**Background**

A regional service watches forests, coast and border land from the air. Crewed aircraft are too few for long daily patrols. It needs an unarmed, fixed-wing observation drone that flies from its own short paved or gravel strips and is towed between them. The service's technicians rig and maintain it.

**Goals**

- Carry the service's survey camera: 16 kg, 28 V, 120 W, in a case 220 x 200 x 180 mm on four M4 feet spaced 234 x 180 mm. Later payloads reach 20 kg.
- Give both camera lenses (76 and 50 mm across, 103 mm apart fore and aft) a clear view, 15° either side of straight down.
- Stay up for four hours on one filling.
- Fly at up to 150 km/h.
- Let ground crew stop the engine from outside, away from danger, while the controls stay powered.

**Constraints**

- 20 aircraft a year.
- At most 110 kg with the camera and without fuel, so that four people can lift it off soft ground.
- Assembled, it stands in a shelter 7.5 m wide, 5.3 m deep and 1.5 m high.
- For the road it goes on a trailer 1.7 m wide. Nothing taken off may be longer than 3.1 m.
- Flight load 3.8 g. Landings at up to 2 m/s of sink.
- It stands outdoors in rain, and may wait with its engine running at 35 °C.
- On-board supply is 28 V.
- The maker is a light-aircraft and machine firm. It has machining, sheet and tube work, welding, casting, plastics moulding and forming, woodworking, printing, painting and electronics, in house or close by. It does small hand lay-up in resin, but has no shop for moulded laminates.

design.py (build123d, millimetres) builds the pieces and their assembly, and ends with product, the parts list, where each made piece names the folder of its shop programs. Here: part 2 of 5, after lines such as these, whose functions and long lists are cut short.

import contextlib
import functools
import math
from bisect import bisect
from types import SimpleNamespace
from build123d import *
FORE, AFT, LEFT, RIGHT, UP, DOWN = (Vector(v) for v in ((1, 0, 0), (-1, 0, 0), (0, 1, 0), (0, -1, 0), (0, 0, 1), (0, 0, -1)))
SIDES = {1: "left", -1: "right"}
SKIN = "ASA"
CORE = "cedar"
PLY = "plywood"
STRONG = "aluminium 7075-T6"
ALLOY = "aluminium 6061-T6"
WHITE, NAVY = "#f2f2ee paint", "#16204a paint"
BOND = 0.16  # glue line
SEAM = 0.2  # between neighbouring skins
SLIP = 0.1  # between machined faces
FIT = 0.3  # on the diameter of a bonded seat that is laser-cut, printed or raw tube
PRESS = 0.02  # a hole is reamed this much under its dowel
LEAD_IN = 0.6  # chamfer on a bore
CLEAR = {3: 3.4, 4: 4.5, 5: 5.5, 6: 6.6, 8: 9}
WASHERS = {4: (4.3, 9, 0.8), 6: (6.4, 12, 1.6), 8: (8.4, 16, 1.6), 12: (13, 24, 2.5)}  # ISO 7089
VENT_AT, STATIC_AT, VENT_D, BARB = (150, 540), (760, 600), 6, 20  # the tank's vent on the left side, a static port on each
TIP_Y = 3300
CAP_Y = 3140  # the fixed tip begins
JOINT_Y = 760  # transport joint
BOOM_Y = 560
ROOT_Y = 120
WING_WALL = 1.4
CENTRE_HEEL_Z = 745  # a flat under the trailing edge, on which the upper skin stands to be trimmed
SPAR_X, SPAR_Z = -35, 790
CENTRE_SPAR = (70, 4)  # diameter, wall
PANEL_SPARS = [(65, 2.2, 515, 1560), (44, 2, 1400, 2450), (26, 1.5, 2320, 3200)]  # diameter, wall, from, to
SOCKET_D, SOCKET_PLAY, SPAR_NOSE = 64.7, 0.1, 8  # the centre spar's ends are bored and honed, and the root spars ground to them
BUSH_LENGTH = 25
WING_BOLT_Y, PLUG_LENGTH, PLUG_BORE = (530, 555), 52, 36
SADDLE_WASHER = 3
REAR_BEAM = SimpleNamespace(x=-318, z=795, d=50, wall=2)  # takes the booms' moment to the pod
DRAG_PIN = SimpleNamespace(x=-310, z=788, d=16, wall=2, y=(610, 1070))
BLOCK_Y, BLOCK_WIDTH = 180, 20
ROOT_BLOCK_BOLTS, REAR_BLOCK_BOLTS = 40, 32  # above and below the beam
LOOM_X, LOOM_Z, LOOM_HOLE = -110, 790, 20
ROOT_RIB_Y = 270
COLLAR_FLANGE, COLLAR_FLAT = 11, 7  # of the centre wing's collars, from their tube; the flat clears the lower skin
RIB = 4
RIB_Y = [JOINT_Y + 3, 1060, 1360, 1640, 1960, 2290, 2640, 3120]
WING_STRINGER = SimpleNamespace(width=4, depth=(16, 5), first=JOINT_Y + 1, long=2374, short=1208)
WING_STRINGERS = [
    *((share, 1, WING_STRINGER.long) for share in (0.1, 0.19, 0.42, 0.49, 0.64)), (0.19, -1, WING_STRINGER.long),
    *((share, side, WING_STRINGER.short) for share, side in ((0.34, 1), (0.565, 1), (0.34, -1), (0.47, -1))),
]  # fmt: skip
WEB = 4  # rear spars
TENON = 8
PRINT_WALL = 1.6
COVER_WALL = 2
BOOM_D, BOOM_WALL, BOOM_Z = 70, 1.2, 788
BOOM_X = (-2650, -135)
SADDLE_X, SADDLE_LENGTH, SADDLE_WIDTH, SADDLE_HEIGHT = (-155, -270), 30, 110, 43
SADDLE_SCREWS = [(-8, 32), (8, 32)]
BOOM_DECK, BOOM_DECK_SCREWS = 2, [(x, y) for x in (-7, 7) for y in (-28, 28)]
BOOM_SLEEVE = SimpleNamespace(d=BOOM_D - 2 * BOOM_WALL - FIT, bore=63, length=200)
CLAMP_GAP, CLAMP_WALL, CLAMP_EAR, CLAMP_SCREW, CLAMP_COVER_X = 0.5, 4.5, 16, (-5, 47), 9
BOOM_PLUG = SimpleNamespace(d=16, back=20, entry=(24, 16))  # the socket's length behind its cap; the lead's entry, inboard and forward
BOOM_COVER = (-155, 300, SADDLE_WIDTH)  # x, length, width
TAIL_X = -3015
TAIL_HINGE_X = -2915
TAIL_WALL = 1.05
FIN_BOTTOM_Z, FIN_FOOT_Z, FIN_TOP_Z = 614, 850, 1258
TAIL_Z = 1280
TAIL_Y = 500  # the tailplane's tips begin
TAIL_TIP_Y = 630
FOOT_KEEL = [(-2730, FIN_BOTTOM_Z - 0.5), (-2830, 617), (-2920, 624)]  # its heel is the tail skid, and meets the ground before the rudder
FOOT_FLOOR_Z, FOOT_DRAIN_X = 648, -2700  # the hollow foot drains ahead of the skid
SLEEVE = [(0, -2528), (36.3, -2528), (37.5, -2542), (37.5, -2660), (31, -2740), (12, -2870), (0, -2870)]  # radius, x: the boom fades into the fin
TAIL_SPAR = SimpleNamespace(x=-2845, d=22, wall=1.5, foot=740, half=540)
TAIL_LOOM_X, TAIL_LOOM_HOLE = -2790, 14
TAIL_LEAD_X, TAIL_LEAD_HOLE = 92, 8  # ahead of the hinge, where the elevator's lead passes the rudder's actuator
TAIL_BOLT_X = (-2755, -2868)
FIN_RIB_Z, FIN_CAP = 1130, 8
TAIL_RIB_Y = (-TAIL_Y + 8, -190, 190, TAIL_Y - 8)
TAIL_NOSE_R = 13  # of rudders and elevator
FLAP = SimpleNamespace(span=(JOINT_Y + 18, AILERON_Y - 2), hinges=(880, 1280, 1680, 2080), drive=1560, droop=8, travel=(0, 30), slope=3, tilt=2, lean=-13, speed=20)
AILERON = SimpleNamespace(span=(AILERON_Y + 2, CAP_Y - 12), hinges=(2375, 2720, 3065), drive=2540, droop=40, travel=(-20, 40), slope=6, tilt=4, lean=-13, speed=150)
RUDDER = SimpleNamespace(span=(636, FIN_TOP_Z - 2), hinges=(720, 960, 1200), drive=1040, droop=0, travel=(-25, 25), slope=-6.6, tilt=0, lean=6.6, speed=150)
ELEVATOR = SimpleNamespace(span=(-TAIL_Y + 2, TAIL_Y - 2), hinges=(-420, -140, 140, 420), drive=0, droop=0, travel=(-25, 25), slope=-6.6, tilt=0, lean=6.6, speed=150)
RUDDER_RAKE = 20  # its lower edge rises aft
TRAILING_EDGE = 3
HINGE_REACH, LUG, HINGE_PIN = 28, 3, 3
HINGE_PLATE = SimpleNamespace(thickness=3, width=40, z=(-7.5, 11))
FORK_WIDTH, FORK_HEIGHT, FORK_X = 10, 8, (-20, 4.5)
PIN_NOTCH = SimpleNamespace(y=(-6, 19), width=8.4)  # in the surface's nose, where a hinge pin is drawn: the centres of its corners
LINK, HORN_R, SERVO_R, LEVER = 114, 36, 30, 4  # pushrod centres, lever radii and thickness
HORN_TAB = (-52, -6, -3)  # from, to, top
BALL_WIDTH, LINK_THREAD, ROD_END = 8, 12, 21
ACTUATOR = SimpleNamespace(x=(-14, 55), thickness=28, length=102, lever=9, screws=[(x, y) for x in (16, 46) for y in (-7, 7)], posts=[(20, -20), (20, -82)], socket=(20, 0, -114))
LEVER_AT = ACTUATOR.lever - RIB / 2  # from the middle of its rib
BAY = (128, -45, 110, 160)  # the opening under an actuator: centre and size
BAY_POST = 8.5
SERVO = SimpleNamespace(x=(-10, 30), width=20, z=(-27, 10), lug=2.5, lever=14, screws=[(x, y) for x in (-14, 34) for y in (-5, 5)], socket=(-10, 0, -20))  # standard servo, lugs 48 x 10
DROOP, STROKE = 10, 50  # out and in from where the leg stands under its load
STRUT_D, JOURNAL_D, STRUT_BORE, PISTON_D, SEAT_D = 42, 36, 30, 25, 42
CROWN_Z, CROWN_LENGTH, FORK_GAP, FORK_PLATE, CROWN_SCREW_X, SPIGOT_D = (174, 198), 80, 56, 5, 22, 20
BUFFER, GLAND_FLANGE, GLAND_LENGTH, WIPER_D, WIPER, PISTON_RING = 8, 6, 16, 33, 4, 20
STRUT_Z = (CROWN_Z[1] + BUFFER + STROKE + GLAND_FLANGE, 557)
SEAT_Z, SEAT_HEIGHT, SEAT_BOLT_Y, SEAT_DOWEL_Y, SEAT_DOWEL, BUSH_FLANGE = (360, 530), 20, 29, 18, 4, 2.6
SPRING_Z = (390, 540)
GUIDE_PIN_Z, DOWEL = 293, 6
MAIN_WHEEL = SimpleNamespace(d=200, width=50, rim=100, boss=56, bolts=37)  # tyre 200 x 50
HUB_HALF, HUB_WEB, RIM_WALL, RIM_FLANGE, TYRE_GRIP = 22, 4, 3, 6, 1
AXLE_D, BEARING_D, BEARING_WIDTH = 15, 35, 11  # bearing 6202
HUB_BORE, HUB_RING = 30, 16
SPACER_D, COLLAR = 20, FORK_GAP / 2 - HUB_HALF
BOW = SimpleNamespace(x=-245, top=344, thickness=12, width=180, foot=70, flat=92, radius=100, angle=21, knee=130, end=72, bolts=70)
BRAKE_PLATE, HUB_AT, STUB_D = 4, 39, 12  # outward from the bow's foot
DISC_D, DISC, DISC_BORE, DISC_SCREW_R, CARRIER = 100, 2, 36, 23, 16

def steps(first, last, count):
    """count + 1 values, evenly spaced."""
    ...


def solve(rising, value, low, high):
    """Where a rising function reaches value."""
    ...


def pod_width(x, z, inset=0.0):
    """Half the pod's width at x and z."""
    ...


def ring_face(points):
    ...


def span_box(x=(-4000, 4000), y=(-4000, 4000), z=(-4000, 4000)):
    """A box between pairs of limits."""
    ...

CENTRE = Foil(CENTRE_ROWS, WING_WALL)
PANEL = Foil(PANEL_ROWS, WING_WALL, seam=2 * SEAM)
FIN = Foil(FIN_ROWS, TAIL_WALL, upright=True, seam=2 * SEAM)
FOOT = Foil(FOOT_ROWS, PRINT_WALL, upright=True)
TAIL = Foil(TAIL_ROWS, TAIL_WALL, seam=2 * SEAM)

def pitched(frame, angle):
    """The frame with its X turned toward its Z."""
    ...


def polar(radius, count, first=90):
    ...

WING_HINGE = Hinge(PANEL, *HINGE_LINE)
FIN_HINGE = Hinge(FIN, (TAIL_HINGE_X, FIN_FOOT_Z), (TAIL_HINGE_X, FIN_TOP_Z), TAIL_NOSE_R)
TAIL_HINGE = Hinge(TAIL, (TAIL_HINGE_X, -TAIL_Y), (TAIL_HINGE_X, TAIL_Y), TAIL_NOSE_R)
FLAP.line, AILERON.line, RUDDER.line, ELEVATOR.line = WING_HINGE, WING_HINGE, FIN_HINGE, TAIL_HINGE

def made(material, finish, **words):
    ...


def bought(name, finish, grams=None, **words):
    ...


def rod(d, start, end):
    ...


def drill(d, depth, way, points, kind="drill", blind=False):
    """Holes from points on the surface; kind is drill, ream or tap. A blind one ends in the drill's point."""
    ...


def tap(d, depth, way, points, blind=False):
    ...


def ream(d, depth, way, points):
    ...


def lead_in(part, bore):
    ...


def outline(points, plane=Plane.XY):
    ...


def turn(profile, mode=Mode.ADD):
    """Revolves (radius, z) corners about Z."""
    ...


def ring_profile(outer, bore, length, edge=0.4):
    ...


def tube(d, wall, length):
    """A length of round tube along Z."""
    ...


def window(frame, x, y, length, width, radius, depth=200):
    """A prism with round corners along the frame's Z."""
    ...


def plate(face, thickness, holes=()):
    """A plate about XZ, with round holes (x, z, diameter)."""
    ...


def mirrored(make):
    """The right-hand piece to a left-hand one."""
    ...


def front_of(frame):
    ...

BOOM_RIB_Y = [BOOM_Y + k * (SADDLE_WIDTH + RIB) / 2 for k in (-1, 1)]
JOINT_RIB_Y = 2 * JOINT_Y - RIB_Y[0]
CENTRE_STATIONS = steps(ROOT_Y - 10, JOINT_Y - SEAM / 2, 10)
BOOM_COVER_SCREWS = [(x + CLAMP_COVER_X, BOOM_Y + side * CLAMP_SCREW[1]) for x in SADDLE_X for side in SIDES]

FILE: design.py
def beam_block(bore, wall, reach, base, bolts, size, thickness=BLOCK_WIDTH, thread=2.25, screws=(), dowels=()):
    """An eye about Z on a foot that is bolted to a frame, reach behind it; thread: its depth in diameters; screws: M5 through its face."""
    with BuildPart() as part:
        with BuildSketch() as plan:
            Circle(bore / 2 + wall)
            with Locations((base / 2 - reach, 0)):
                Rectangle(base, 2 * bolts + 2.5 * size)
            fillet(plan.vertices().filter_by(lambda v: abs(v.X - base + reach) < 0.01 and abs(v.Y) < bolts + 1.2 * size), 6)
            Circle(bore / 2, mode=Mode.SUBTRACT)
        extrude(amount=thickness)
        lead_in(part, bore)
        tap(size, thread * size, FORE, [(-reach, side * bolts, thickness / 2) for side in SIDES], blind=True)
        for x, y in screws:
            tap(5, thickness, DOWN, [(x, y, thickness)])
        for y in dowels:
            drill(SEAT_DOWEL - PRESS, 10, FORE, [(-reach, y, thickness / 2)], "ream", blind=True)
    return part.part


@made(ALLOY, "aluminium")
def make_root_block():
    return beam_block(CENTRE_SPAR[0] + FIT, 8, SPAR_X - front_of("main"), 28, ROOT_BLOCK_BOLTS, 8)


@made(ALLOY, "aluminium")
def make_rear_block():
    return beam_block(REAR_BEAM.d + FIT, 6, REAR_BEAM.x - front_of("rear"), 21, REAR_BLOCK_BOLTS, 6)


def centre_rib(y, holes, rear_x=-520):
    with BuildPart() as part:
        lightening = [(x, round(CENTRE.middle(y, x)), d) for x, d in ((55, 50), (-212, 56), (-385, 36))]
        plate(CENTRE.rib(y, RIB, rear_x), RIB, [(SPAR_X, SPAR_Z, CENTRE_SPAR[0] + FIT), (LOOM_X, LOOM_Z, LOOM_HOLE), *lightening, *holes])
    return part.part


REAR_BEAM_HOLE = (REAR_BEAM.x, REAR_BEAM.z, REAR_BEAM.d + FIT)
DRAG_PIN_HOLE = (DRAG_PIN.x, DRAG_PIN.z, DRAG_PIN.d + FIT)
SADDLE_HOLES = [(x + dx, BOOM_Z + dz, CLEAR[5]) for x in SADDLE_X for dx, dz in SADDLE_SCREWS]


@made(ALLOY, "aluminium")
def make_root_rib():
    """Turns the spar's torque into a pair of forces on spar and rear beam."""
    return centre_rib(ROOT_RIB_Y, [REAR_BEAM_HOLE])


@made(ALLOY, "aluminium")
def make_inner_boom_rib():
    return centre_rib(BOOM_RIB_Y[0], [REAR_BEAM_HOLE, *SADDLE_HOLES])


@made(ALLOY, "aluminium")
def make_outer_boom_rib():
    return centre_rib(BOOM_RIB_Y[1], [DRAG_PIN_HOLE, *SADDLE_HOLES])


def flanged_profile(tube_d):
    bore, rim = (tube_d + FIT) / 2, tube_d / 2 + COLLAR_FLANGE
    return [
        (bore + LEAD_IN, 0), (rim - 0.4, 0), (rim, 0.4), (rim, 3), (bore + 3.5, 3), (bore + 2.5, 4), (bore + 2.5, BLOCK_WIDTH - 0.4), (bore + 2.1, BLOCK_WIDTH),
        (bore + LEAD_IN, BLOCK_WIDTH), (bore, BLOCK_WIDTH - LEAD_IN), (bore, LEAD_IN),
    ]  # fmt: skip


def rib_collar(tube_d):
    with BuildPart() as part:
        turn(flanged_profile(tube_d))
        split(bisect_by=Plane.YZ.offset(-tube_d / 2 - COLLAR_FLAT))
    return part.part


@made(ALLOY, "aluminium")
def make_spar_collar():
    """Bonded to the spar and to a rib's face; it passes the tail's moment between them."""
    return rib_collar(CENTRE_SPAR[0])


@made(ALLOY, "aluminium")
def make_beam_collar():
    """Bonded to the rear beam and to a rib's face."""
    return rib_collar(REAR_BEAM.d)


@made(PLY, "plywood")
def make_joint_rib():
    return centre_rib(JOINT_RIB_Y, [DRAG_PIN_HOLE])


def centre_plan(side):
    """The plan of a centre skin: along the pod's side, then along the trailing edge."""
    root, underside = [], WING_WALL * (side > 0)
    for u in steps(0 if side > 0 else -0.06, side, 24):
        y = solve(lambda y: y - pod_width(*CENTRE.flat(y, u, underside)), 3 * SEAM, ROOT_Y - 10, 260)
        root.append(Vector(CENTRE.flat(y, u, underside)[0] - underside / 2 if abs(u) < 1 else CENTRE.flat(y, u)[0] + 0.5, y, 0))
    edge = [root[-1], *(Vector(CENTRE.flat(y, 1)[0] + 0.5, y, 0) for y in steps(root[-1].Y, JOINT_Y + 5, 8)[1:])]
    corners = [edge[-1], Vector(200, edge[-1].Y, 0), root[0] + Vector(40, 40, 0), root[0]]
    return Face(Wire([Edge.make_spline(root), Edge.make_spline(edge), *(Edge.make_line(a, b) for a, b in zip(corners, corners[1:]))]))


def centre_skin(side):
    loft([CENTRE.skin_section(y, side) for y in CENTRE_STATIONS])
    extrude(centre_plan(side), 1000, dir=UP, mode=Mode.INTERSECT)


def boom_exit():
    """Where the boom comes up through the upper skin."""
    radius = BOOM_D / 2 + 0.6
    return ring_face([Vector(solve(lambda x: CENTRE.height(BOOM_Y + y, x, 1, WING_WALL * (1 + z / radius) / 2), BOOM_Z + z, -575, -200), BOOM_Y + y, 0) for y, z in polar(radius, 24, 0)])


def boom_opening(gap=0.0):
    x, length, width = BOOM_COVER
    return window(Plane.XY.offset(BOOM_Z), x, BOOM_Y, length - 2 * gap, width - 2 * gap, 12 - gap)


@made(SKIN, WHITE)
def make_centre_upper_left():
    with BuildPart() as part:
        centre_skin(1)
        extrude(boom_exit(), 1000, dir=UP, mode=Mode.SUBTRACT)
        split(bisect_by=Plane.XY.offset(CENTRE_HEEL_Z))
    return part.part


@made(SKIN, WHITE)
def make_centre_upper_right():
    return mirrored(make_centre_upper_left)


@made(SKIN, WHITE)
def make_centre_lower_left():
    with BuildPart() as part:
        centre_skin(-1)
        add(boom_opening(), mode=Mode.SUBTRACT)
    return part.part


@made(SKIN, WHITE)
def make_centre_lower_right():
    return mirrored(make_centre_lower_left)


def nose_tape(foil, stations):
    with BuildPart() as part:
        loft([foil.tape_section(station) for station in stations], ruled=len(stations) == 2)
    return part.part


@bought("glass tape 50 mm in epoxy, laid in the left centre wing", "#d8dcc8 plastic", 13)
def make_centre_nose_tape_left():
    return nose_tape(CENTRE, CENTRE_STATIONS[2:])


@bought("glass tape 50 mm in epoxy, laid in the right centre wing", "#d8dcc8 plastic", 13)
def make_centre_nose_tape_right():
    return mirrored(make_centre_nose_tape_left)


BOOM_COVER_Z = 763  # the screws' seats, sunk in their posts


@made("PA12", WHITE)
def make_boom_cover_left():
    """Gives the way to the boom clamps and the wing bolts."""
    with BuildPart() as part:
        loft([CENTRE.skin_section(y, -1, wall=COVER_WALL) for y in steps(BOOM_Y - 60, BOOM_Y + 60, 4)])
        add(boom_opening(0.4), mode=Mode.INTERSECT)
        add([rod(11, (x, y, CENTRE.height(y, x, -1, COVER_WALL / 2)), (x, y, BOOM_Z - CLAMP_GAP - CLAMP_EAR)) for x, y in BOOM_COVER_SCREWS])
        add([rod(8, (x, y, 700), (x, y, BOOM_COVER_Z)) for x, y in BOOM_COVER_SCREWS], mode=Mode.SUBTRACT)
        add([rod(CLEAR[4], (x, y, 700), (x, y, BOOM_Z)) for x, y in BOOM_COVER_SCREWS], mode=Mode.SUBTRACT)
    return part.part


@made("PA12", WHITE)
def make_boom_cover_right():
    return mirrored(make_boom_cover_left)


@made(ALLOY, "aluminium")
def make_boom_saddle():
    with BuildPart() as part:
        with BuildSketch(Plane.YZ):
            with Locations((0, (SADDLE_HEIGHT + CLAMP_GAP) / 2)):
                Rectangle(SADDLE_WIDTH, SADDLE_HEIGHT - CLAMP_GAP)
            Circle(BOOM_D / 2, mode=Mode.SUBTRACT)
        extrude(amount=SADDLE_LENGTH / 2, both=True)
        tap(6, 16, UP, [(CLAMP_SCREW[0], side * CLAMP_SCREW[1], CLAMP_GAP) for side in SIDES], blind=True)
        for side in SIDES:
            tap(5, 14, RIGHT * side, [(x, side * SADDLE_WIDTH / 2, z) for x, z in SADDLE_SCREWS], blind=True)
        tap(5, 10, DOWN, [(x, y, SADDLE_HEIGHT) for x, y in BOOM_DECK_SCREWS], blind=True)
    return part.part


BOOM_DECK_HOLES = [(saddle + x, y) for saddle in SADDLE_X for x, y in BOOM_DECK_SCREWS]


@made(STRONG, "aluminium")
def make_boom_deck():
    """Closes both saddles into a box, so that the rudder's moment reaches the ribs edgewise."""
    with BuildPart() as part:
        with BuildSketch():
            with Locations((sum(SADDLE_X) / 2, 0)):
                RectangleRounded(SADDLE_X[0] - SADDLE_X[1] + SADDLE_LENGTH + 4, 78, 6)
            with Locations(BOOM_DECK_HOLES):
                Circle((5 + FIT) / 2, mode=Mode.SUBTRACT)
        extrude(amount=BOOM_DECK)
    return part.part


@made(ALLOY, "aluminium")
def make_boom_clamp():
    """A cap that two screws draw up to the saddle; a dowel in the front one, where the boom has no bending stress, stops it from sliding and turning."""
    ear, seat, crown = SADDLE_WIDTH / 2 - 1, -CLAMP_GAP - CLAMP_EAR, BOOM_D / 2 + CLAMP_WALL
    half = [(ear, -CLAMP_GAP), (ear, seat), (crown, seat), (-seat, -crown)]
    with BuildPart() as part:
        with BuildSketch(Plane.YZ) as section:
            Polygon(*reversed(half), *((-y, z) for y, z in half), align=None)
            fillet(section.vertices().filter_by(lambda v: abs(v.X) < ear - 1), 6.2)
            Circle(BOOM_D / 2, mode=Mode.SUBTRACT)
        extrude(amount=SADDLE_LENGTH / 2, both=True)
        drill(CLEAR[6], CLAMP_EAR, DOWN, [(CLAMP_SCREW[0], side * CLAMP_SCREW[1], -CLAMP_GAP) for side in SIDES])
        tap(4, CLAMP_EAR, DOWN, [(CLAMP_COVER_X, side * CLAMP_SCREW[1], -CLAMP_GAP) for side in SIDES])
        ream(DOWEL - PRESS, crown - BOOM_D / 2 + 1, UP, [(0, 0, -crown)])
    return part.part


@made(STRONG, WHITE)
def make_boom():
    with BuildPart() as part:
        tube(BOOM_D, BOOM_WALL, BOOM_X[1] - BOOM_X[0])
        drill(DOWEL + 0.2, 3, FORE, [(-BOOM_D / 2, 0, SADDLE_X[0] - BOOM_X[0])])
    return part.part


BOOM_SLEEVE_X = BOOM_X[1] - RIB - BOOM_SLEEVE.length


@made(STRONG, "aluminium")
def make_boom_sleeve():
    """Bonded inside the boom, it keeps it round in both clamps."""
    with BuildPart() as part:
        tube(BOOM_SLEEVE.d, (BOOM_SLEEVE.d - BOOM_SLEEVE.bore) / 2, BOOM_SLEEVE.length)
        drill(CLEAR[6], 4, FORE, [(-BOOM_SLEEVE.d / 2, 0, SADDLE_X[0] - BOOM_SLEEVE_X)])
    return part.part


@made(PLY, "plywood")
def make_boom_cap():
    with BuildPart() as part:
        with BuildSketch():
            Circle((BOOM_D - FIT) / 2 - BOOM_WALL)
            Circle((BOOM_PLUG.d + FIT) / 2, mode=Mode.SUBTRACT)
        extrude(amount=RIB)
    return part.part


# ======== Wing panels
def panel_spar(index):
    d, wall, start, end = PANEL_SPARS[index]
    tube(d, wall, end - start)


SPIGOT_LENGTH = JOINT_Y + 0.5 - PANEL_SPARS[0][2]


@made(STRONG, "black anodised aluminium")
def make_root_spar():
    d, wall, start, _ = PANEL_SPARS[0]
    ground = (SOCKET_D - SOCKET_PLAY) / 2
    with BuildPart() as part:
        panel_spar(0)
        turn([(ground, 0), (d, 0), (d, SPIGOT_LENGTH), (ground, SPIGOT_LENGTH)], Mode.SUBTRACT)
        drill(CLEAR[8] + 1, wall + 2, FORE, [(-d / 2, 0, y - start) for y in WING_BOLT_Y])
    return part.part


@made(STRONG, "aluminium")
def make_middle_spar():
    with BuildPart() as part:
        panel_spar(1)
    return part.part


@made(STRONG, "aluminium")
def make_tip_spar():
    with BuildPart() as part:
        panel_spar(2)
    return part.part


SPAR_BORES = [d - 2 * wall - FIT for d, wall, *_ in PANEL_SPARS]
PLUG_PROFILE = [
    (PLUG_BORE / 2 + 0.8, -SPAR_NOSE), (SOCKET_D / 2 - 4, -SPAR_NOSE), ((SOCKET_D - FIT) / 2, -1.5), ((SOCKET_D - FIT) / 2, 0), (SPAR_BORES[0] / 2, 0),
    *ring_profile(SPAR_BORES[0], PLUG_BORE, PLUG_LENGTH, 0.8)[3:7], (PLUG_BORE / 2, 0.8 - SPAR_NOSE),
]  # fmt: skip
LARGE_BUSH_PROFILE = ring_profile(SPAR_BORES[0], PANEL_SPARS[1][0] + FIT, BUSH_LENGTH, 0.8)
SMALL_BUSH_PROFILE = ring_profile(SPAR_BORES[1], PANEL_SPARS[2][0] + FIT, BUSH_LENGTH, 0.8)


@made(ALLOY, "aluminium")
def make_spar_plug():
    """Its nose leads the spar in. It is bonded with the wing bolts in place, and the ribs with the panel bolted to the centre wing."""
    with BuildPart() as part:
        turn(PLUG_PROFILE)
        tap(8, (SPAR_BORES[0] - PLUG_BORE) / 2 + 1, FORE, [(-SPAR_BORES[0] / 2, 0, y - PANEL_SPARS[0][2]) for y in WING_BOLT_Y])
    return part.part


@made(ALLOY, "aluminium")
def make_large_spar_bush():
    with BuildPart() as part:
        turn(LARGE_BUSH_PROFILE)
    return part.part


@made(ALLOY, "aluminium")
def make_small_spar_bush():
    with BuildPart() as part:
        turn(SMALL_BUSH_PROFILE)
    return part.part


@made(STRONG, "aluminium")
def make_drag_pin():
    with BuildPart() as part:
        tube(DRAG_PIN.d, DRAG_PIN.wall, DRAG_PIN.y[1] - DRAG_PIN.y[0])
    return part.part


@made("PA12", "light grey plastic")
def make_drag_pin_nose():
    r, shank = DRAG_PIN.d / 2, (DRAG_PIN.d - FIT) / 2 - DRAG_PIN.wall
    with BuildPart() as part:
        turn([(0, -12), (r - 5, -12), (r, -1), (r, 0), (shank, 0), (shank, 11), (shank - 1, 12), (0, 12)])
    return part.part


@bought("saddle washer M8 for tube 70", "aluminium", 3)
def make_saddle_washer():
    d = CENTRE_SPAR[0]
    with BuildPart() as part:
        tube(18, (18 - WASHERS[8][0]) / 2, 2 * SADDLE_WASHER)
        add(rod(d, (0, -20, SADDLE_WASHER + d / 2), (0, 20, SADDLE_WASHER + d / 2)), mode=Mode.SUBTRACT)
    return part.part


def web_middle(line, station):
    """Z, in the hinge's frame, of the middle of the rear spar."""
    return round(sum(line.room(station, HINGE_REACH + WEB / 2, 0, side, 0) for side in SIDES) / 2)


def stringer_frame(share, side):
    """On the inside of a skin, at the root: X along the stringer, Z into the wing."""
    u, middle = side * math.sqrt(share), (RIB_Y[0] + RIB_Y[-1]) / 2
    root, tip = (PANEL.point(y, u, WING_WALL + BOND) for y in (WING_STRINGER.first, RIB_Y[-1]))
    along, inward = (tip - root).normalized(), PANEL.point(middle, u, 1) - PANEL.point(middle, u)
    return Plane(root, x_dir=along, z_dir=inward - along * inward.dot(along))


def stringer_depth(run):
    root, tip = WING_STRINGER.depth
    return root + (tip - root) * run / WING_STRINGER.long


def wing_stringer(length):
    with BuildPart() as part:
        plate(outline([(0, 0), (length, 0), (length, stringer_depth(length)), (0, stringer_depth(0))], Plane.XZ), WING_STRINGER.width)
    return part.part


@made("spruce", "spruce")
def make_long_wing_stringer():
    """At 3.8 g the upper skin is squeezed by 0.3% at the root; in strips 50 wide it buckles at no less."""
    return wing_stringer(WING_STRINGER.long)


@made("spruce", "spruce")
def make_short_wing_stringer():
    return wing_stringer(WING_STRINGER.short)


def notch_for_stringers(rib):
    """Notches a rib that lies about XZ of the frame given."""
    for share, side, length in WING_STRINGERS:
        frame = stringer_frame(share, side)
        run = (rib.origin - frame.origin).dot(rib.y_dir) / frame.x_dir.dot(rib.y_dir)
        if run < length:
            mouth, floor = (rib.to_local_coords(frame.from_local_coords((run, 0, z))) for z in (0, stringer_depth(run) + BOND))
            inward, half = Vector(floor.X - mouth.X, 0, floor.Z - mouth.Z), (WING_STRINGER.width + FIT + RIB * abs(frame.y_dir.dot(rib.y_dir))) / 2
            add(Plane(mouth, x_dir=LEFT, z_dir=inward).location * span_box((-RIB, RIB), (-half, half), (-RIB, inward.length)), mode=Mode.SUBTRACT)


def spar_web(bay):
    """Stands on the spar between two ribs, and bears the upper skin."""
    first, last = RIB_Y[bay] + RIB / 2 + BOND, RIB_Y[bay + 1] - RIB / 2 - BOND
    seat = lambda y: SPAR_Z + PANEL_SPARS[spar_at(y)][0] / 2 + SLIP / 2
    step = PANEL_SPARS[spar_at(first)][3] + 1
    top = [(y, min(PANEL.height(y, SPAR_X + k * WEB / 2, 1, WING_WALL + BOND) for k in SIDES)) for y in steps(first, last, 4)]
    with BuildPart() as part:
        with BuildSketch(Plane.YZ):
            with BuildLine():
                Spline(*top)
                Polyline(top[0], (first, seat(first)), *[(step, seat(first)), (step, seat(last))] * (step < last), (last, seat(last)), top[-1])
            make_face()
        extrude(amount=WEB / 2, both=True)
    return part.part


@made(PLY, "plywood")
def make_spar_web_1():
    return spar_web(0)


@made(PLY, "plywood")
def make_spar_web_2():
    return spar_web(1)


@made(PLY, "plywood")
def make_spar_web_3():
    return spar_web(2)


@made(PLY, "plywood")
def make_spar_web_4():
    return spar_web(3)


@made(PLY, "plywood")
def make_spar_web_5():
    return spar_web(4)


@made(PLY, "plywood")
def make_spar_web_6():
    return spar_web(5)


def tenoned_rib(line, station, holes, thickness=RIB):
    """A rib whose tenon passes through the rear spar."""
    shoulder = line.ahead(station + thickness / 2, HINGE_REACH + WEB)
    height = 0 if line.foil.upright else line.point(station).Z + web_middle(line, station)
    with BuildPart() as part:
        plate(line.foil.rib(station, thickness, shoulder), thickness, holes)
        with Locations((shoulder - WEB / 2, 0, height)):
            Box(WEB, thickness, TENON)
        if line is WING_HINGE:
            notch_for_stringers(Plane((0, station, 0)))
    return part.part


def spar_at(y):
    return next(index for index, spar in enumerate(PANEL_SPARS) if y < spar[3])


def wing_rib(index):
    y = RIB_Y[index]
    holes = [(SPAR_X, SPAR_Z, PANEL_SPARS[spar_at(y)][0] + FIT)]
    holes += [(LOOM_X, LOOM_Z, LOOM_HOLE)] * (y < AILERON.drive) + [DRAG_PIN_HOLE] * (y < DRAG_PIN.y[1])
    for x in (48, -175, -245):
        d = round(PANEL.height(y, x, 1) - PANEL.height(y, x, -1) - 2 * stringer_depth(y - JOINT_Y)) - 16
        if d > 15 and x - d / 2 - 50 > WING_HINGE.point(y).X:
            holes.append((x, round(PANEL.middle(y, x)), min(d, 54)))
    return tenoned_rib(WING_HINGE, y, holes)


@made(PLY, "plywood")
def make_wing_rib_1():
    return wing_rib(0)


@made(PLY, "plywood")
def make_wing_rib_2():
    return wing_rib(1)


@made(PLY, "plywood")
def make_wing_rib_3():
    return wing_rib(2)


@made(PLY, "plywood")
def make_wing_rib_4():
    return wing_rib(3)


@made(PLY, "plywood")
def make_wing_rib_5():
    return wing_rib(4)


@made(PLY, "plywood")
def make_wing_rib_6():
    return wing_rib(5)


@made(PLY, "plywood")
def make_wing_rib_7():
    return wing_rib(6)


@made(PLY, "plywood")
def make_wing_rib_8():
    return wing_rib(7)


def rear_spar(line, span, ribs, surfaces):
    """A web in the frame of the hinge at its first station, mortised for ribs and hinge lugs."""
    first, frame = span[0], line.frame(span[0])
    faces, inset = (HINGE_REACH, HINGE_REACH + WEB), line.foil.wall + BOND
    edges = [[(y, side * min(side * line.room(first, x, y, side, inset) for x in faces)) for y in steps(0, line.run(*span), 8)] for side in SIDES]
    skew = abs(line.forward.Y / line.forward.X)
    with BuildPart() as part:
        with BuildSketch(Plane.YZ):
            with BuildLine():
                upper, lower = (Spline(*edge) for edge in edges)
                Line(upper @ 0, lower @ 0)
                Line(upper @ 1, lower @ 1)
            make_face()
            with Locations([(line.run(first, station) + (HINGE_REACH + WEB / 2) * skew, web_middle(line, station)) for station in ribs]):
                Rectangle(RIB + WEB * skew + FIT, TENON + FIT, mode=Mode.SUBTRACT)
            with Locations([(line.run(first, surface.drive), web_middle(line, surface.drive)) for surface in surfaces]):
                Rectangle(RIB + FIT, TENON + FIT, mode=Mode.SUBTRACT)
            with Locations([(line.run(first, station), 0) for surface in surfaces for station in surface.hinges if station > first]):
                Rectangle(LUG + FIT, TENON + FIT, mode=Mode.SUBTRACT)
        extrude(amount=WEB / 2, both=True)
    return part.part


WING_WEB_SPAN = (JOINT_Y + 4, CAP_Y - 1)


@made(PLY, "plywood")
def make_wing_rear_spar():
    return rear_spar(WING_HINGE, WING_WEB_SPAN, RIB_Y, (FLAP, AILERON))


def bay_opening(surface, gap=0.0):
    x, y, length, width = BAY
    return window(surface.line.frame(surface.drive), x, y, length - 2 * gap, width - 2 * gap, 12 - gap, 80)


def skin_end(line, span):
    """How far back a skin is formed before it is trimmed to its lip."""
    return max(line.foil.u_at(station, line.lip(station)) for station in span) + 0.005


def hinged_skin(line, span, side, bays=()):
    """One face of a foil, from its nose to the lip ahead of the moving surface."""
    foil = line.foil
    first, last = (foil.place(line.lip(station), station, 0) for station in span)
    with BuildPart() as part:
        loft([foil.skin_section(station, side, skin_end(line, span)) for station in span], ruled=True)
        split(bisect_by=Plane(first, z_dir=(last - first).cross(RIGHT if foil.upright else UP)))
        for surface in bays:
            add(bay_opening(surface), mode=Mode.SUBTRACT)
    return part.part


PANEL_SPAN = (JOINT_Y + SEAM, CAP_Y - SEAM)


@made(SKIN, WHITE)
def make_wing_upper_left():
    return hinged_skin(WING_HINGE, PANEL_SPAN, 1)


@made(SKIN, WHITE)
def make_wing_upper_right():
    return mirrored(make_wing_upper_left)


@made(SKIN, WHITE)
def make_wing_lower_left():
    return hinged_skin(WING_HINGE, PANEL_SPAN, -1, (FLAP, AILERON))


@made(SKIN, WHITE)
def make_wing_lower_right():
    return mirrored(make_wing_lower_left)


@bought("glass tape 40 mm in epoxy, laid in the left wing panel", "#d8dcc8 plastic", 40)
def make_wing_nose_tape_left():
    return nose_tape(PANEL, PANEL_SPAN)


@bought("glass tape 40 mm in epoxy, laid in the right wing panel", "#d8dcc8 plastic", 40)
def make_wing_nose_tape_right():
    return mirrored(make_wing_nose_tape_left)


TIP_FRAME = pitched(Plane((SPAR_X, CAP_Y, SPAR_Z)), 45)  # its chord lies along the printer's diagonal


@made("PA12", WHITE)
def make_wing_tip_left():
    d, _, _, end = PANEL_SPARS[2]
    own = TIP_FRAME.to_local_coords
    with BuildPart() as room:
        loft([own(PANEL.section(y, PRINT_WALL, 0.97)) for y in (CAP_Y + 3, TIP_Y - 2)], ruled=True)
        add(own(span_box((SPAR_X - d / 2 - 3, SPAR_X + d / 2 + 3), (CAP_Y, end), (SPAR_Z - 50, SPAR_Z + 50))), mode=Mode.SUBTRACT)
    with BuildPart() as part:
        loft([own(PANEL.section(y)) for y in (CAP_Y, TIP_Y)], ruled=True)
        add(room.part, mode=Mode.SUBTRACT)
        add(rod(d + FIT, (0, -1, 0), (0, end - CAP_Y + 1, 0)), mode=Mode.SUBTRACT)
        vents = [own(Vector(x, CAP_Y, PANEL.middle(CAP_Y, x))) for x in (40, -110)]
        add([rod(14, vent + RIGHT, vent + LEFT * 3) for vent in vents], mode=Mode.SUBTRACT)
    return part.part


@made("PA12", WHITE)
def make_wing_tip_right():
    return mirrored(make_wing_tip_left)


# ======== Tail. Both fins are the same, with their linkages on the left.
FIN_SPAN = (FIN_FOOT_Z + SEAM, FIN_TOP_Z - SEAM)
TAIL_SPAN = (SEAM - TAIL_Y, TAIL_Y - SEAM)
TAIL_WEB_X = TAIL_HINGE_X + HINGE_REACH
SLEEVE_R = max(r for r, _ in SLEEVE)
TAIL_BOLT_Z = TAIL_Z + 4


def along_boom(profile):
    return Solid.revolve(outline([(x, BOOM_Z + r) for r, x in profile], Plane.XZ), 360, Axis((0, 0, BOOM_Z), FORE))


@made("PA12", WHITE)
def make_fin_foot():
    """The fin's lower part: sockets for the boom and the fin post, a lip for the skins, a seat for the lowest hinge."""
    post, lip_x, deck = TAIL_SPAR, FIN_HINGE.lip(FIN_FOOT_Z), FIN_FOOT_Z - 3
    heights = [FIN_BOTTOM_Z + (FIN_FOOT_Z - FIN_BOTTOM_Z) * (0.3 * k + 0.7 * k * k) for k in steps(0, 1, 10)]
    with BuildPart() as room:
        loft([FOOT.section(z, PRINT_WALL, 0.9) for z in steps(FOOT_FLOOR_Z, deck, 10)])
        add(along_boom([(0, SLEEVE[3][1]), *((r - 2, x) for r, x in SLEEVE[3:6]), SLEEVE[6]]))
        add(span_box(x=(TAIL_X, TAIL_WEB_X + WEB)), mode=Mode.SUBTRACT)
        add(span_box(x=(TAIL_X, TAIL_WEB_X + 3 * WEB), z=[RUDDER.hinges[0] + k * HINGE_PLATE.width / 2 for k in SIDES]), mode=Mode.SUBTRACT)
        add(span_box(x=(BOOM_X[0] - 4, -2500), z=(BOOM_Z - SLEEVE_R - 1, BOOM_Z + SLEEVE_R + 1)), mode=Mode.SUBTRACT)
        add(span_box(x=(post.x - post.d / 2 - 3, post.x + post.d / 2 + 3), z=(post.foot - 3, FIN_FOOT_Z)), mode=Mode.SUBTRACT)
    with BuildPart() as part:
        loft([FOOT.section(z) for z in heights])
        add(along_boom(SLEEVE))
        loft([FIN.section(z, TAIL_WALL + BOND, FIN.u_at(z, -2770)) for z in (FIN_FOOT_Z - 1, FIN_FOOT_Z + 10)], ruled=True)
        add(span_box(x=(TAIL_X - 10, lip_x)), mode=Mode.SUBTRACT)
        add(span_box((TAIL_X, TAIL_WEB_X), (-11.5, 11.5), (665, FIN_FOOT_Z + 1)), mode=Mode.SUBTRACT)
        add(span_box(x=(TAIL_X, TAIL_HINGE_X + TAIL_NOSE_R + 1.5), z=(0, 665)), mode=Mode.SUBTRACT)
        with BuildSketch(Plane.XZ):
            with BuildLine():
                keel = ThreePointArc(*FOOT_KEEL)
                Polyline(keel @ 1, ((keel @ 1).X, 590), ((keel @ 0).X, 590), keel @ 0)
            make_face()
        extrude(amount=50, both=True, mode=Mode.SUBTRACT)
        add(room.part, mode=Mode.SUBTRACT)
        add(rod(BOOM_D + FIT, (BOOM_X[0], 0, BOOM_Z), (-2500, 0, BOOM_Z)), mode=Mode.SUBTRACT)
        add(rod(28, (BOOM_X[0] - 10, 0, BOOM_Z), (BOOM_X[0] + 1, 0, BOOM_Z)), mode=Mode.SUBTRACT)
        add(rod(post.d + FIT, (post.x, 0, post.foot), (post.x, 0, FIN_TOP_Z)), mode=Mode.SUBTRACT)
        add(rod(TAIL_LOOM_HOLE + 6, (TAIL_LOOM_X, 0, deck - 1), (TAIL_LOOM_X, 0, FIN_TOP_Z)), mode=Mode.SUBTRACT)
        add(rod(VENT_D, (FOOT_DRAIN_X, 0, FIN_BOTTOM_Z - 1), (FOOT_DRAIN_X, 0, FOOT_FLOOR_Z + 1)), mode=Mode.SUBTRACT)
        with Locations((TAIL_WEB_X, 0, RUDDER.hinges[0])):
            Box(4 * WEB, TENON + FIT, LUG + FIT, mode=Mode.SUBTRACT)
    return part.part


@made(STRONG, "aluminium")
def make_fin_post():
    with BuildPart() as part:
        tube(TAIL_SPAR.d, TAIL_SPAR.wall, FIN_TOP_Z - 1 - TAIL_SPAR.foot)
    return part.part


def tail_rib_holes(height):
    return [(TAIL_SPAR.x, height, TAIL_SPAR.d + FIT), (TAIL_LOOM_X, height, TAIL_LOOM_HOLE)]


@made(PLY, "plywood")
def make_fin_rib():
    return tenoned_rib(FIN_HINGE, FIN_RIB_Z, tail_rib_holes(0))


@made(ALLOY, "aluminium")
def make_fin_cap():
    """The top rib, to which the tailplane is bolted."""
    with BuildPart() as part:
        plate(FIN.rib(FIN_TOP_Z - FIN_CAP / 2, FIN_CAP, TAIL_WEB_X + WEB), FIN_CAP, tail_rib_holes(0))
        tap(5, FIN_CAP, RIGHT, [(x, FIN_CAP / 2, 0) for x in TAIL_BOLT_X])
    return part.part


@made(PLY, "plywood")
def make_fin_rear_spar():
    return rear_spar(FIN_HINGE, FIN_SPAN, [FIN_RIB_Z], [RUDDER])


@made(SKIN, WHITE)
def make_fin_skin_left():
    return hinged_skin(FIN_HINGE, FIN_SPAN, 1, [RUDDER])


@made(SKIN, WHITE)
def make_fin_skin_right():
    return hinged_skin(FIN_HINGE, FIN_SPAN, -1)


@made(STRONG, "aluminium")
def make_tail_spar():
    with BuildPart() as part:
        tube(TAIL_SPAR.d, TAIL_SPAR.wall, 2 * TAIL_SPAR.half)
    return part.part


@made(PLY, "plywood")
def make_tail_rib():
    return tenoned_rib(TAIL_HINGE, 0, tail_rib_holes(TAIL_Z))


@made(PLY, "plywood")
def make_tail_rear_spar():
    return rear_spar(TAIL_HINGE, TAIL_SPAN, TAIL_RIB_Y, [ELEVATOR])


@made(SKIN, NAVY)
def make_tail_upper():
    return hinged_skin(TAIL_HINGE, TAIL_SPAN, 1)


@made(SKIN, NAVY)
def make_tail_lower():
    return hinged_skin(TAIL_HINGE, TAIL_SPAN, -1, [ELEVATOR])


@bought("glass tape 25 mm in epoxy, laid in the tailplane", "#d8dcc8 plastic", 13)
def make_tail_nose_tape():
    return nose_tape(TAIL, TAIL_SPAN)


@bought("glass tape 25 mm in epoxy, laid in a fin", "#d8dcc8 plastic", 6)
def make_fin_nose_tape():
    return nose_tape(FIN, (FIN_FOOT_Z + 12, FIN_SPAN[1]))


@made("PA12", NAVY)
def make_tail_tip_left():
    """Takes the tailplane's spar, and stands on the fin with two bolts."""
    spar = TAIL_SPAR
    with BuildPart() as room:
        extrude(TAIL.section(TAIL_Y + 2, PRINT_WALL, 0.95), TAIL_TIP_Y - TAIL_Y - 4, dir=LEFT)
        add([rod(18, (x, BOOM_Y, FIN_TOP_Z), (x, BOOM_Y, TAIL_Z + 30)) for x in TAIL_BOLT_X], mode=Mode.SUBTRACT)
        add(span_box((spar.x - spar.d / 2 - 3, spar.x + spar.d / 2 + 3), (0, spar.half + 3)), mode=Mode.SUBTRACT)
    with BuildPart() as part:
        extrude(TAIL.section(TAIL_Y), TAIL_TIP_Y - TAIL_Y, dir=LEFT)
        extrude(Pos(0, BOOM_Y, 0) * FIN.section(FIN_TOP_Z, 0, FIN.u_at(FIN_TOP_Z, FIN_HINGE.lip(FIN_TOP_Z))), TAIL_Z - FIN_TOP_Z, dir=UP)
        add(room.part, mode=Mode.SUBTRACT)
        add(rod(spar.d + FIT, (spar.x, 0, TAIL_Z), (spar.x, spar.half + 0.5, TAIL_Z)), mode=Mode.SUBTRACT)
        add(rod(TAIL_LOOM_HOLE, (TAIL_LOOM_X, 0, TAIL_Z), (TAIL_LOOM_X, TAIL_Y + 5, TAIL_Z)), mode=Mode.SUBTRACT)
        add(rod(TAIL_LOOM_HOLE, (TAIL_LOOM_X, BOOM_Y, FIN_TOP_Z), (TAIL_LOOM_X, BOOM_Y, TAIL_Z)), mode=Mode.SUBTRACT)
        add([rod(CLEAR[5], (x, BOOM_Y, FIN_TOP_Z), (x, BOOM_Y, TAIL_BOLT_Z)) for x in TAIL_BOLT_X], mode=Mode.SUBTRACT)
        add([rod(10, (x, BOOM_Y, TAIL_BOLT_Z), (x, BOOM_Y, TAIL_Z + 30)) for x in TAIL_BOLT_X], mode=Mode.SUBTRACT)
    return part.part


@made("PA12", NAVY)
def make_tail_tip_right():
    return mirrored(make_tail_tip_left)


# ======== Moving surfaces and their drives
def surface_ends(surface):
    """(place along it, nose radius, chord behind the hinge) of both ends."""
    line = surface.line
    return [(line.run(surface.span[0], station), line.radius(station), line.chord(station)) for station in surface.span]

def surface_axis(surface, station):
    """The hinge's frame at a station, in the coordinates of the surface, which lies on its flat underside."""
    (_, r0, _), (length, r1, _) = surface_ends(surface)
    axis = Vector(0, length, r1 - r0).normalized()
    return Plane(Vector(0, 0, r0) + axis * surface.line.run(surface.span[0], station), x_dir=FORE, z_dir=FORE.cross(axis))


def nose_tangent(radius, chord):
    """The angle, from forward over the top, at which the upper face leaves the round nose."""
    return math.pi + math.atan2(radius - TRAILING_EDGE, chord) - math.acos(radius / math.hypot(chord, radius - TRAILING_EDGE))


def surface_slots(surface):
    """Pockets from the underside: (x and y of their corners' centres, from and to; twice the corners' radius; depth); no depth goes through."""
    slots = []
    for station in surface.hinges:
        _, y, z = surface_axis(surface, station).origin
        slots += [((0, z + 5), [y + reach for reach in PIN_NOTCH.y], PIN_NOTCH.width, None), ((FORK_X[0], 0), (y, y), FORK_WIDTH + BOND, z + FORK_HEIGHT / 2 + SLIP)]
    _, y, z = surface_axis(surface, surface.drive).from_local_coords((0, LEVER_AT + LEVER / 2, HORN_TAB[2]))
    return [*slots, (HORN_TAB[:2], [y - 0.05 * (surface.line is WING_HINGE)] * 2, LEVER + 0.3, z + SLIP)]


def moving_surface(surface):
    sections = []
    for y, radius, chord in surface_ends(surface):
        angle = nose_tangent(radius, chord)
        top = Vector(radius * math.cos(angle), y, radius + radius * math.sin(angle))
        corners = [top, Vector(-chord, y, TRAILING_EDGE), Vector(-chord, y, 0), Vector(0, y, 0)]
        sections.append(Face(Wire([Edge.make_three_point_arc(corners[-1], (radius, y, radius), top), *(Edge.make_line(a, b) for a, b in zip(corners, corners[1:]))])))
    loft(sections, ruled=True)
    for (rear, front), (first, last), width, depth in surface_slots(surface):
        with BuildSketch() as slot:
            with Locations(((rear + front) / 2, (first + last) / 2)):
                if last > first:
                    RectangleRounded(front - rear + width, last - first + width, width / 2)
                else:
                    SlotCenterToCenter(front - rear, width)
        extrude(slot.sketch, depth or 60, mode=Mode.SUBTRACT)


@made(CORE, WHITE)
def make_flap_left():
    with BuildPart() as part:
        moving_surface(FLAP)
    return part.part


@made(CORE, WHITE)
def make_flap_right():
    return mirrored(make_flap_left)


@made(CORE, WHITE)
def make_aileron_left():
    with BuildPart() as part:
        moving_surface(AILERON)
    return part.part


@made(CORE, WHITE)
def make_aileron_right():
    return mirrored(make_aileron_left)


@made(CORE, WHITE)
def make_rudder():
    chord = FIN_HINGE.chord(FIN_FOOT_Z)
    with BuildPart() as part:
        moving_surface(RUDDER)
        split(bisect_by=Plane((TAIL_NOSE_R + 1, 0, 0), z_dir=(RUDDER_RAKE, chord + TAIL_NOSE_R + 1, 0)))
    return part.part


@made(CORE, NAVY)
def make_elevator():
    with BuildPart() as part:
        moving_surface(ELEVATOR)
    return part.part


@made("phosphor bronze", "bronze")
def make_hinge_lug():
    """Bonded through the rear spar and its two plates; the hinge pin runs in its eye."""
    shoulder = HINGE_REACH - HINGE_PLATE.thickness
    with BuildPart() as part:
        with BuildSketch(Plane.XZ):
            Circle(TENON / 2)
            Polygon((0, -TENON / 2), (shoulder, -6), (shoulder, 6), (0, TENON / 2), align=None)
            with Locations((HINGE_REACH + WEB / 2, 0)):
                Rectangle(WEB + 2 * HINGE_PLATE.thickness, TENON)
        extrude(amount=LUG / 2, both=True)
        ream(HINGE_PIN, LUG, RIGHT, [(0, LUG / 2, 0)])
    return part.part


@made(ALLOY, "aluminium")
def make_hinge_plate():
    """One on each face of the rear spar spreads the lug's load over the plywood."""
    bottom, top = HINGE_PLATE.z
    with BuildPart() as part:
        with BuildSketch(Plane.YZ):
            with Locations((0, (bottom + top) / 2)):
                RectangleRounded(HINGE_PLATE.width, top - bottom, 3)
            Rectangle(LUG + FIT, TENON + FIT, mode=Mode.SUBTRACT)
        extrude(amount=HINGE_PLATE.thickness)
    return part.part


@made(ALLOY, "black anodised aluminium")
def make_hinge_fork():
    with BuildPart() as part:
        with BuildSketch():
            with Locations((sum(FORK_X) / 2, 0)):
                Rectangle(FORK_X[1] - FORK_X[0], FORK_WIDTH)
            SlotCenterToCenter(12, LUG + 0.4, mode=Mode.SUBTRACT)
        extrude(amount=FORK_HEIGHT / 2, both=True)
        ream(HINGE_PIN, FORK_WIDTH, RIGHT, [(0, FORK_WIDTH / 2, 0)])
    return part.part


CLIP_D, CLIP, CLIP_AT = 2.3, 0.6, FORK_WIDTH + 0.8  # DIN 6799


@bought("clevis pin 3 h11 x 12, grooved for a clip 2.3", "stainless steel", 1, material="stainless steel 303")
def make_hinge_pin():
    r = HINGE_PIN / 2 - 0.025
    with BuildPart() as part:
        groove = [(r, -CLIP_AT), (CLIP_D / 2, -CLIP_AT), (CLIP_D / 2, CLIP + 0.05 - CLIP_AT), (r, CLIP + 0.05 - CLIP_AT)]
        turn([(0, -12), (r - 0.3, -12), (r, -11.7), *groove, (r, 0), (2.5, 0), (2.5, 1), (0, 1)])
    return part.part


@bought("DIN6799 2.3", "stainless steel")
def make_hinge_clip():
    with BuildPart() as part:
        tube(6, (6 - CLIP_D) / 2, CLIP)
        add(span_box((0, 4), (-0.97, 0.97)), mode=Mode.SUBTRACT)
    return part.part


def horn(lean):
    rear, front, top = HORN_TAB
    eye = (HORN_R * math.sin(math.radians(lean)), -HORN_R * math.cos(math.radians(lean)))
    with BuildPart() as part:
        with BuildSketch(Plane.XZ):
            Polygon((front, top), (rear, top), (rear, -TAIL_NOSE_R), (eye[0] - 3, eye[1] - 4), (eye[0] + 4, eye[1] + 3), (front, -20), align=None)
            with Locations(eye):
                Circle(5.5)
        extrude(amount=LEVER / 2, both=True)
        tap(3, LEVER, RIGHT, [(eye[0], LEVER / 2, eye[1])])
    return part.part


@made(STRONG, "aluminium")
def make_wing_horn():
    return horn(FLAP.lean)


@made(STRONG, "aluminium")
def make_tail_horn():
    return horn(RUDDER.lean)


def actuator_frame(surface):
    """On the actuator's face, Z along its shaft."""
    frame = surface.line.frame(surface.drive, surface.tilt)
    return Plane(frame.from_local_coords((LINK, -RIB / 2, 0)), x_dir=frame.x_dir, z_dir=frame.y_dir)


def actuator_rib(surface):
    """A short rib square to the hinge; the actuator's boss enters its notch from the cover's side. The thinnest neck, the elevator's, bears 160 MPa at peak torque."""
    line, station = surface.line, surface.drive
    own, actuator = line.frame(station).to_local_coords, actuator_frame(surface)
    places = steps(HINGE_REACH + WEB, LINK + ACTUATOR.x[1] + 4, 8)
    insets = {1: line.foil.wall + BOND, -1: COVER_WALL + 0.4}
    shaft = own(actuator.origin)
    with BuildPart() as part:
        with BuildSketch(Plane.XZ):
            with BuildLine():
                upper, lower = (Spline(*[(x, side * min(side * line.room(station, x, y, side, insets[side]) for y in (-RIB / 2, RIB / 2))) for x in places]) for side in SIDES)
                Line(upper @ 0, lower @ 0)
                Line(upper @ 1, lower @ 1)
            make_face()
            with Locations((HINGE_REACH + WEB / 2, web_middle(line, station))):
                Rectangle(WEB, TENON)
            SlotCenterPoint((shaft.X, shaft.Z - 20), (shaft.X, shaft.Z), 13, mode=Mode.SUBTRACT)
            with Locations([(p.X, p.Z) for p in (own(actuator.from_local_coords(screw)) for screw in ACTUATOR.screws)]):
                Circle(CLEAR[4] / 2, mode=Mode.SUBTRACT)
            for x, d in () if line is WING_HINGE else ((TAIL_SPAR.x - TAIL_HINGE_X, TAIL_SPAR.d + FIT), (TAIL_LEAD_X, TAIL_LEAD_HOLE)):
                with Locations((x, 0)):
                    Circle(d / 2, mode=Mode.SUBTRACT)
        extrude(amount=RIB / 2, both=True)
        if line is WING_HINGE:
            notch_for_stringers(line.frame(station))
    return part.part


def bay_posts(surface):
    """Where a cover's two posts stand on the actuator."""
    return [actuator_frame(surface).from_local_coords((x, ACTUATOR.thickness / 2, z)) for x, z in ACTUATOR.posts]


def bay_cover(surface):
    line, station = surface.line, surface.drive
    outward = actuator_frame(surface).y_dir
    with BuildPart() as part:
        loft([line.foil.skin_section(station + k, -line.top, 0.9, COVER_WALL) for k in (-160, 60)], ruled=True)
        add(bay_opening(surface, 0.4), mode=Mode.INTERSECT)
        add([rod(12, post, post + outward * BAY_POST) for post in bay_posts(surface)])
        add([rod(CLEAR[4], post, post + outward * 20) for post in bay_posts(surface)], mode=Mode.SUBTRACT)
        add(window(line.frame(station), LINK, LEVER_AT + 7, 62, 20, 5, 80), mode=Mode.SUBTRACT)
    return part.part


@made(STRONG, "aluminium")
def make_flap_rib():
    return actuator_rib(FLAP)


@made(STRONG, "aluminium")
def make_aileron_rib():
    return actuator_rib(AILERON)


@made(STRONG, "aluminium")
def make_rudder_rib():
    return actuator_rib(RUDDER)


@made(STRONG, "aluminium")
def make_elevator_rib():
    return actuator_rib(ELEVATOR)


@made("PA12", WHITE)
def make_flap_cover_left():
    return bay_cover(FLAP)


@made("PA12", WHITE)
def make_flap_cover_right():
    return mirrored(make_flap_cover_left)


@made("PA12", WHITE)
def make_aileron_cover_left():
    return bay_cover(AILERON)


@made("PA12", WHITE)
def make_aileron_cover_right():
    return mirrored(make_aileron_cover_left)


@made("PA12", WHITE)
def make_rudder_cover():
    return bay_cover(RUDDER)


@made("PA12", NAVY)
def make_elevator_cover():
    return bay_cover(ELEVATOR)


ACTUATOR_NAME = "sealed brushless rotary actuator 28 V 2 A, 11 N m peak, 28 x 69 x 102, with overload clutch and lever"
SERVO_NAME = "sealed coreless servo IP67, 7.4 V 5 A, 2.9 N m, 40 x 20 x 37, with arm"
ROD_END_NAME = "ball rod end M4, bore 3"


def lever(radius, z):
    """A lever along X on a hub about Z, tapped M3 at its tip."""
    with BuildSketch(Plane.XY.offset(z)) as plan:
        Circle(7)
        Polygon((0, -6), (radius, -4), (radius, 4), (0, 6), align=None)
        with Locations((radius, 0)):
            Circle(4)
    extrude(plan.sketch, LEVER)
    tap(3, LEVER, DOWN, [(radius, 0, z + LEVER)])


@bought(ACTUATOR_NAME, "black anodised aluminium", 350)
def make_actuator():
    half = ACTUATOR.thickness / 2
    with BuildPart() as part:
        add(span_box(ACTUATOR.x, (-half, half), (-ACTUATOR.length, 0)))
        fillet(part.edges().filter_by(Axis.Z), 4)
        add(rod(12, (0, 0, 0), (0, 0, 5)))
        add(rod(12, ACTUATOR.socket, Vector(ACTUATOR.socket) + UP * 14))
        add(rod(8.06, (0, 0, -20), (0, 0, 5)), mode=Mode.SUBTRACT)
        add(rod(20.4, (0, 0, -12.1), (0, 0, -5.9)), mode=Mode.SUBTRACT)
        tap(4, 9, DOWN, ACTUATOR.screws, blind=True)
        for side in SIDES:
            tap(4, 9, RIGHT * side, [(x, side * half, z) for x, z in ACTUATOR.posts], blind=True)
    return part.part


@bought(ACTUATOR_NAME, "stainless steel", 20)
def make_actuator_lever():
    with BuildPart() as part:
        add(rod(8, (0, 0, -19.9), (0, 0, ACTUATOR.lever)))
        add(rod(20, (0, 0, -12), (0, 0, -6)))  # output gear
        lever(HORN_R, ACTUATOR.lever)
    return part.part


@bought(SERVO_NAME, "black plastic", 64)
def make_servo():
    half = SERVO.width / 2
    with BuildPart() as part:
        add(span_box(SERVO.x, (-half, half), SERVO.z))
        fillet(part.edges().filter_by(Axis.Z), 2)
        add(span_box((SERVO.x[0] - 7.5, SERVO.x[1] + 7.5), (1 - half, half - 1), (0, SERVO.lug)))
        add(rod(6.06, (0, 0, -5), (0, 0, SERVO.z[1])), mode=Mode.SUBTRACT)
        drill(CLEAR[3], SERVO.lug, UP, SERVO.screws)
    return part.part


@bought(SERVO_NAME, "black anodised aluminium", 6)
def make_servo_arm():
    with BuildPart() as part:
        add(rod(6, (0, 0, -4.9), (0, 0, SERVO.lever)))
        lever(SERVO_R, SERVO.lever)
    return part.part


@bought(ROD_END_NAME, "stainless steel", 6)
def make_rod_end():
    with BuildPart() as part:
        Cylinder(5.5, 4.5)
        add(rod(4.4, (4, 0, 0), (9, 0, 0)))
        add(rod(7, (8, 0, 0), (ROD_END, 0, 0)))
        Sphere(3.98, mode=Mode.SUBTRACT)
        tap(4, ROD_END - LINK_THREAD + 1.5, AFT, [(ROD_END, 0, 0)])
    return part.part


@bought(ROD_END_NAME, "brass", 2)
def make_rod_end_ball():
    with BuildPart() as part:
        Sphere(3.95)
        Cylinder(2.6, BALL_WIDTH)
        Cylinder(1.55, BALL_WIDTH, mode=Mode.SUBTRACT)
    return part.part


# ======== Landing gear
STRUT_SHOULDER_Z = SEAT_Z[0] - BUSH_FLANGE
RUN = 0.1  # running clearance, off the shaft
HONE, HONED_Z = 0.2, SPRING_Z[0] + STROKE + 2  # the bore is drilled so much smaller, and honed as far as the piston's ring runs
GUIDE_SLOT = (GUIDE_PIN_Z - DROOP, GUIDE_PIN_Z + STROKE + BUFFER / 2)
STRUT_PROFILE = [
    (0, SPRING_Z[1]), ((STRUT_BORE - HONE) / 2, SPRING_Z[1]), ((STRUT_BORE - HONE) / 2, HONED_Z), (STRUT_BORE / 2, HONED_Z), (STRUT_BORE / 2, STRUT_Z[0]),
    (STRUT_D / 2 - 1, STRUT_Z[0]), (STRUT_D / 2, STRUT_Z[0] + 1), (STRUT_D / 2, STRUT_SHOULDER_Z),
    ((JOURNAL_D - RUN) / 2, STRUT_SHOULDER_Z), ((JOURNAL_D - RUN) / 2, STRUT_Z[1] - 1), ((JOURNAL_D - RUN) / 2 - 1, STRUT_Z[1]), (0, STRUT_Z[1]),
]  # fmt: skip
PISTON_RING_Z = SPRING_Z[0] - PISTON_RING
PISTON_PROFILE = [
    (0, CROWN_Z[0]), (SPIGOT_D / 2 - 0.8, CROWN_Z[0]), (SPIGOT_D / 2 - 0.025, CROWN_Z[0] + 1.5), (SPIGOT_D / 2 - 0.025, CROWN_Z[1]), ((PISTON_D - RUN) / 2, CROWN_Z[1]),
    ((PISTON_D - RUN) / 2, PISTON_RING_Z), (SPIGOT_D / 2 + 0.02, PISTON_RING_Z), (SPIGOT_D / 2 + 0.02, SPRING_Z[0] - 1.5), (SPIGOT_D / 2 - 0.8, SPRING_Z[0]), (0, SPRING_Z[0]),
]  # fmt: skip
PISTON_RING_PROFILE = ring_profile(STRUT_BORE - RUN, SPIGOT_D, PISTON_RING)
GLAND_PROFILE = [
    (WIPER_D / 2 + 0.4, -GLAND_FLANGE), (STRUT_D / 2 - 0.6, -GLAND_FLANGE), (STRUT_D / 2, 0.6 - GLAND_FLANGE), (STRUT_D / 2, 0), (STRUT_BORE / 2 + 0.02, 0), (STRUT_BORE / 2 + 0.02, GLAND_LENGTH - 1.5),
    (STRUT_BORE / 2 - 0.5, GLAND_LENGTH), (PISTON_D / 2 + 0.6, GLAND_LENGTH), (PISTON_D / 2, GLAND_LENGTH - 0.6), (PISTON_D / 2, WIPER - GLAND_FLANGE), (WIPER_D / 2, WIPER - GLAND_FLANGE), (WIPER_D / 2, 0.4 - GLAND_FLANGE),
]  # fmt: skip
STRUT_BUSH_PROFILE = [
    (JOURNAL_D / 2 + 0.6, -BUSH_FLANGE), (23.6, -BUSH_FLANGE), (24, 0.4 - BUSH_FLANGE), (24, 0), (SEAT_D / 2 + 0.02, 0), (SEAT_D / 2 + 0.02, SEAT_HEIGHT - 1.5), (SEAT_D / 2 - 0.5, SEAT_HEIGHT),
    (JOURNAL_D / 2 + 0.6, SEAT_HEIGHT), (JOURNAL_D / 2 + 0.02, SEAT_HEIGHT - 0.6), (JOURNAL_D / 2 + 0.02, 0.6 - BUSH_FLANGE),  # bored over by what pressing closes it
]  # fmt: skip
AXLE_R = AXLE_D / 2 - 0.005
NOSE_AXLE_PROFILE = [(0, 0), (SPACER_D / 2 - 0.4, 0), (SPACER_D / 2, 0.4), (SPACER_D / 2, COLLAR), (AXLE_R, COLLAR), (AXLE_R, FORK_GAP - 0.8), (AXLE_R - 0.8, FORK_GAP), (0, FORK_GAP)]
AXLE_NUT_AT = HUB_AT + 2 * HUB_HALF + COLLAR
AXLE_THREADS = [(-31, -BOW.thickness + 1), (AXLE_NUT_AT + 20, AXLE_NUT_AT - 1)]  # M12: tip, end
MAIN_AXLE_PROFILE = [
    (0, AXLE_THREADS[0][0]), (STUB_D / 2 - 1.2, AXLE_THREADS[0][0]), (STUB_D / 2, AXLE_THREADS[0][0] + 1.2), (STUB_D / 2, BRAKE_PLATE), (16, BRAKE_PLATE), (16, BRAKE_PLATE + 5), (12, BRAKE_PLATE + 9),
    (12, HUB_AT - 6), (SPACER_D / 2, HUB_AT - 4), (SPACER_D / 2, HUB_AT), (AXLE_R, HUB_AT), (AXLE_R, AXLE_NUT_AT - 4.5), (AXLE_R - 0.5, AXLE_NUT_AT - 4), (STUB_D / 2, AXLE_NUT_AT - 4),
    (STUB_D / 2, AXLE_THREADS[1][0] - 1.2), (STUB_D / 2 - 1.2, AXLE_THREADS[1][0]), (0, AXLE_THREADS[1][0]),
]  # fmt: skip
HUB_SPACER_PROFILE = ring_profile(SPACER_D, AXLE_D + 0.2, 2 * (HUB_HALF - BEARING_WIDTH), 0.3)
COLLAR_PROFILE = ring_profile(SPACER_D, AXLE_D + 0.2, COLLAR, 0.3)
HUB_RING_PROFILE = [
    (12.4, -HUB_RING / 2), (HUB_BORE / 2 - 0.5, -HUB_RING / 2), (HUB_BORE / 2 + 0.02, 1.5 - HUB_RING / 2), (HUB_BORE / 2 + 0.02, -0.5), (HUB_BORE / 2 - 0.02, 0), (HUB_BORE / 2 - 0.02, HUB_RING / 2 - 1.5),
    (HUB_BORE / 2 - 0.5, HUB_RING / 2), (12.4, HUB_RING / 2), (12, HUB_RING / 2 - 0.4), (12, 0.4 - HUB_RING / 2),
]  # fmt: skip
CARRIER_R, CARRIER_LIP = MAIN_WHEEL.boss / 2, 2
CARRIER_PROFILE = [
    (HUB_BORE / 2 + 0.4, -DISC), (DISC_BORE / 2 - 0.5, -DISC), (DISC_BORE / 2 - SLIP, 0.4 - DISC), (DISC_BORE / 2 - SLIP, 0), (CARRIER_R - 0.4, 0), (CARRIER_R, 0.4), (CARRIER_R, CARRIER - 5),
    (CARRIER_R + CARRIER_LIP, CARRIER - 3), (CARRIER_R + CARRIER_LIP, CARRIER + CARRIER_LIP - 0.4), (CARRIER_R + CARRIER_LIP - 0.4, CARRIER + CARRIER_LIP), (CARRIER_R + 0.45, CARRIER + CARRIER_LIP),
    (CARRIER_R + SLIP / 2, CARRIER + CARRIER_LIP - 0.4), (CARRIER_R + SLIP / 2, CARRIER), (HUB_BORE / 2 + 0.4, CARRIER), (HUB_BORE / 2, CARRIER - 0.4), (HUB_BORE / 2, 0.4 - DISC),
]  # fmt: skip
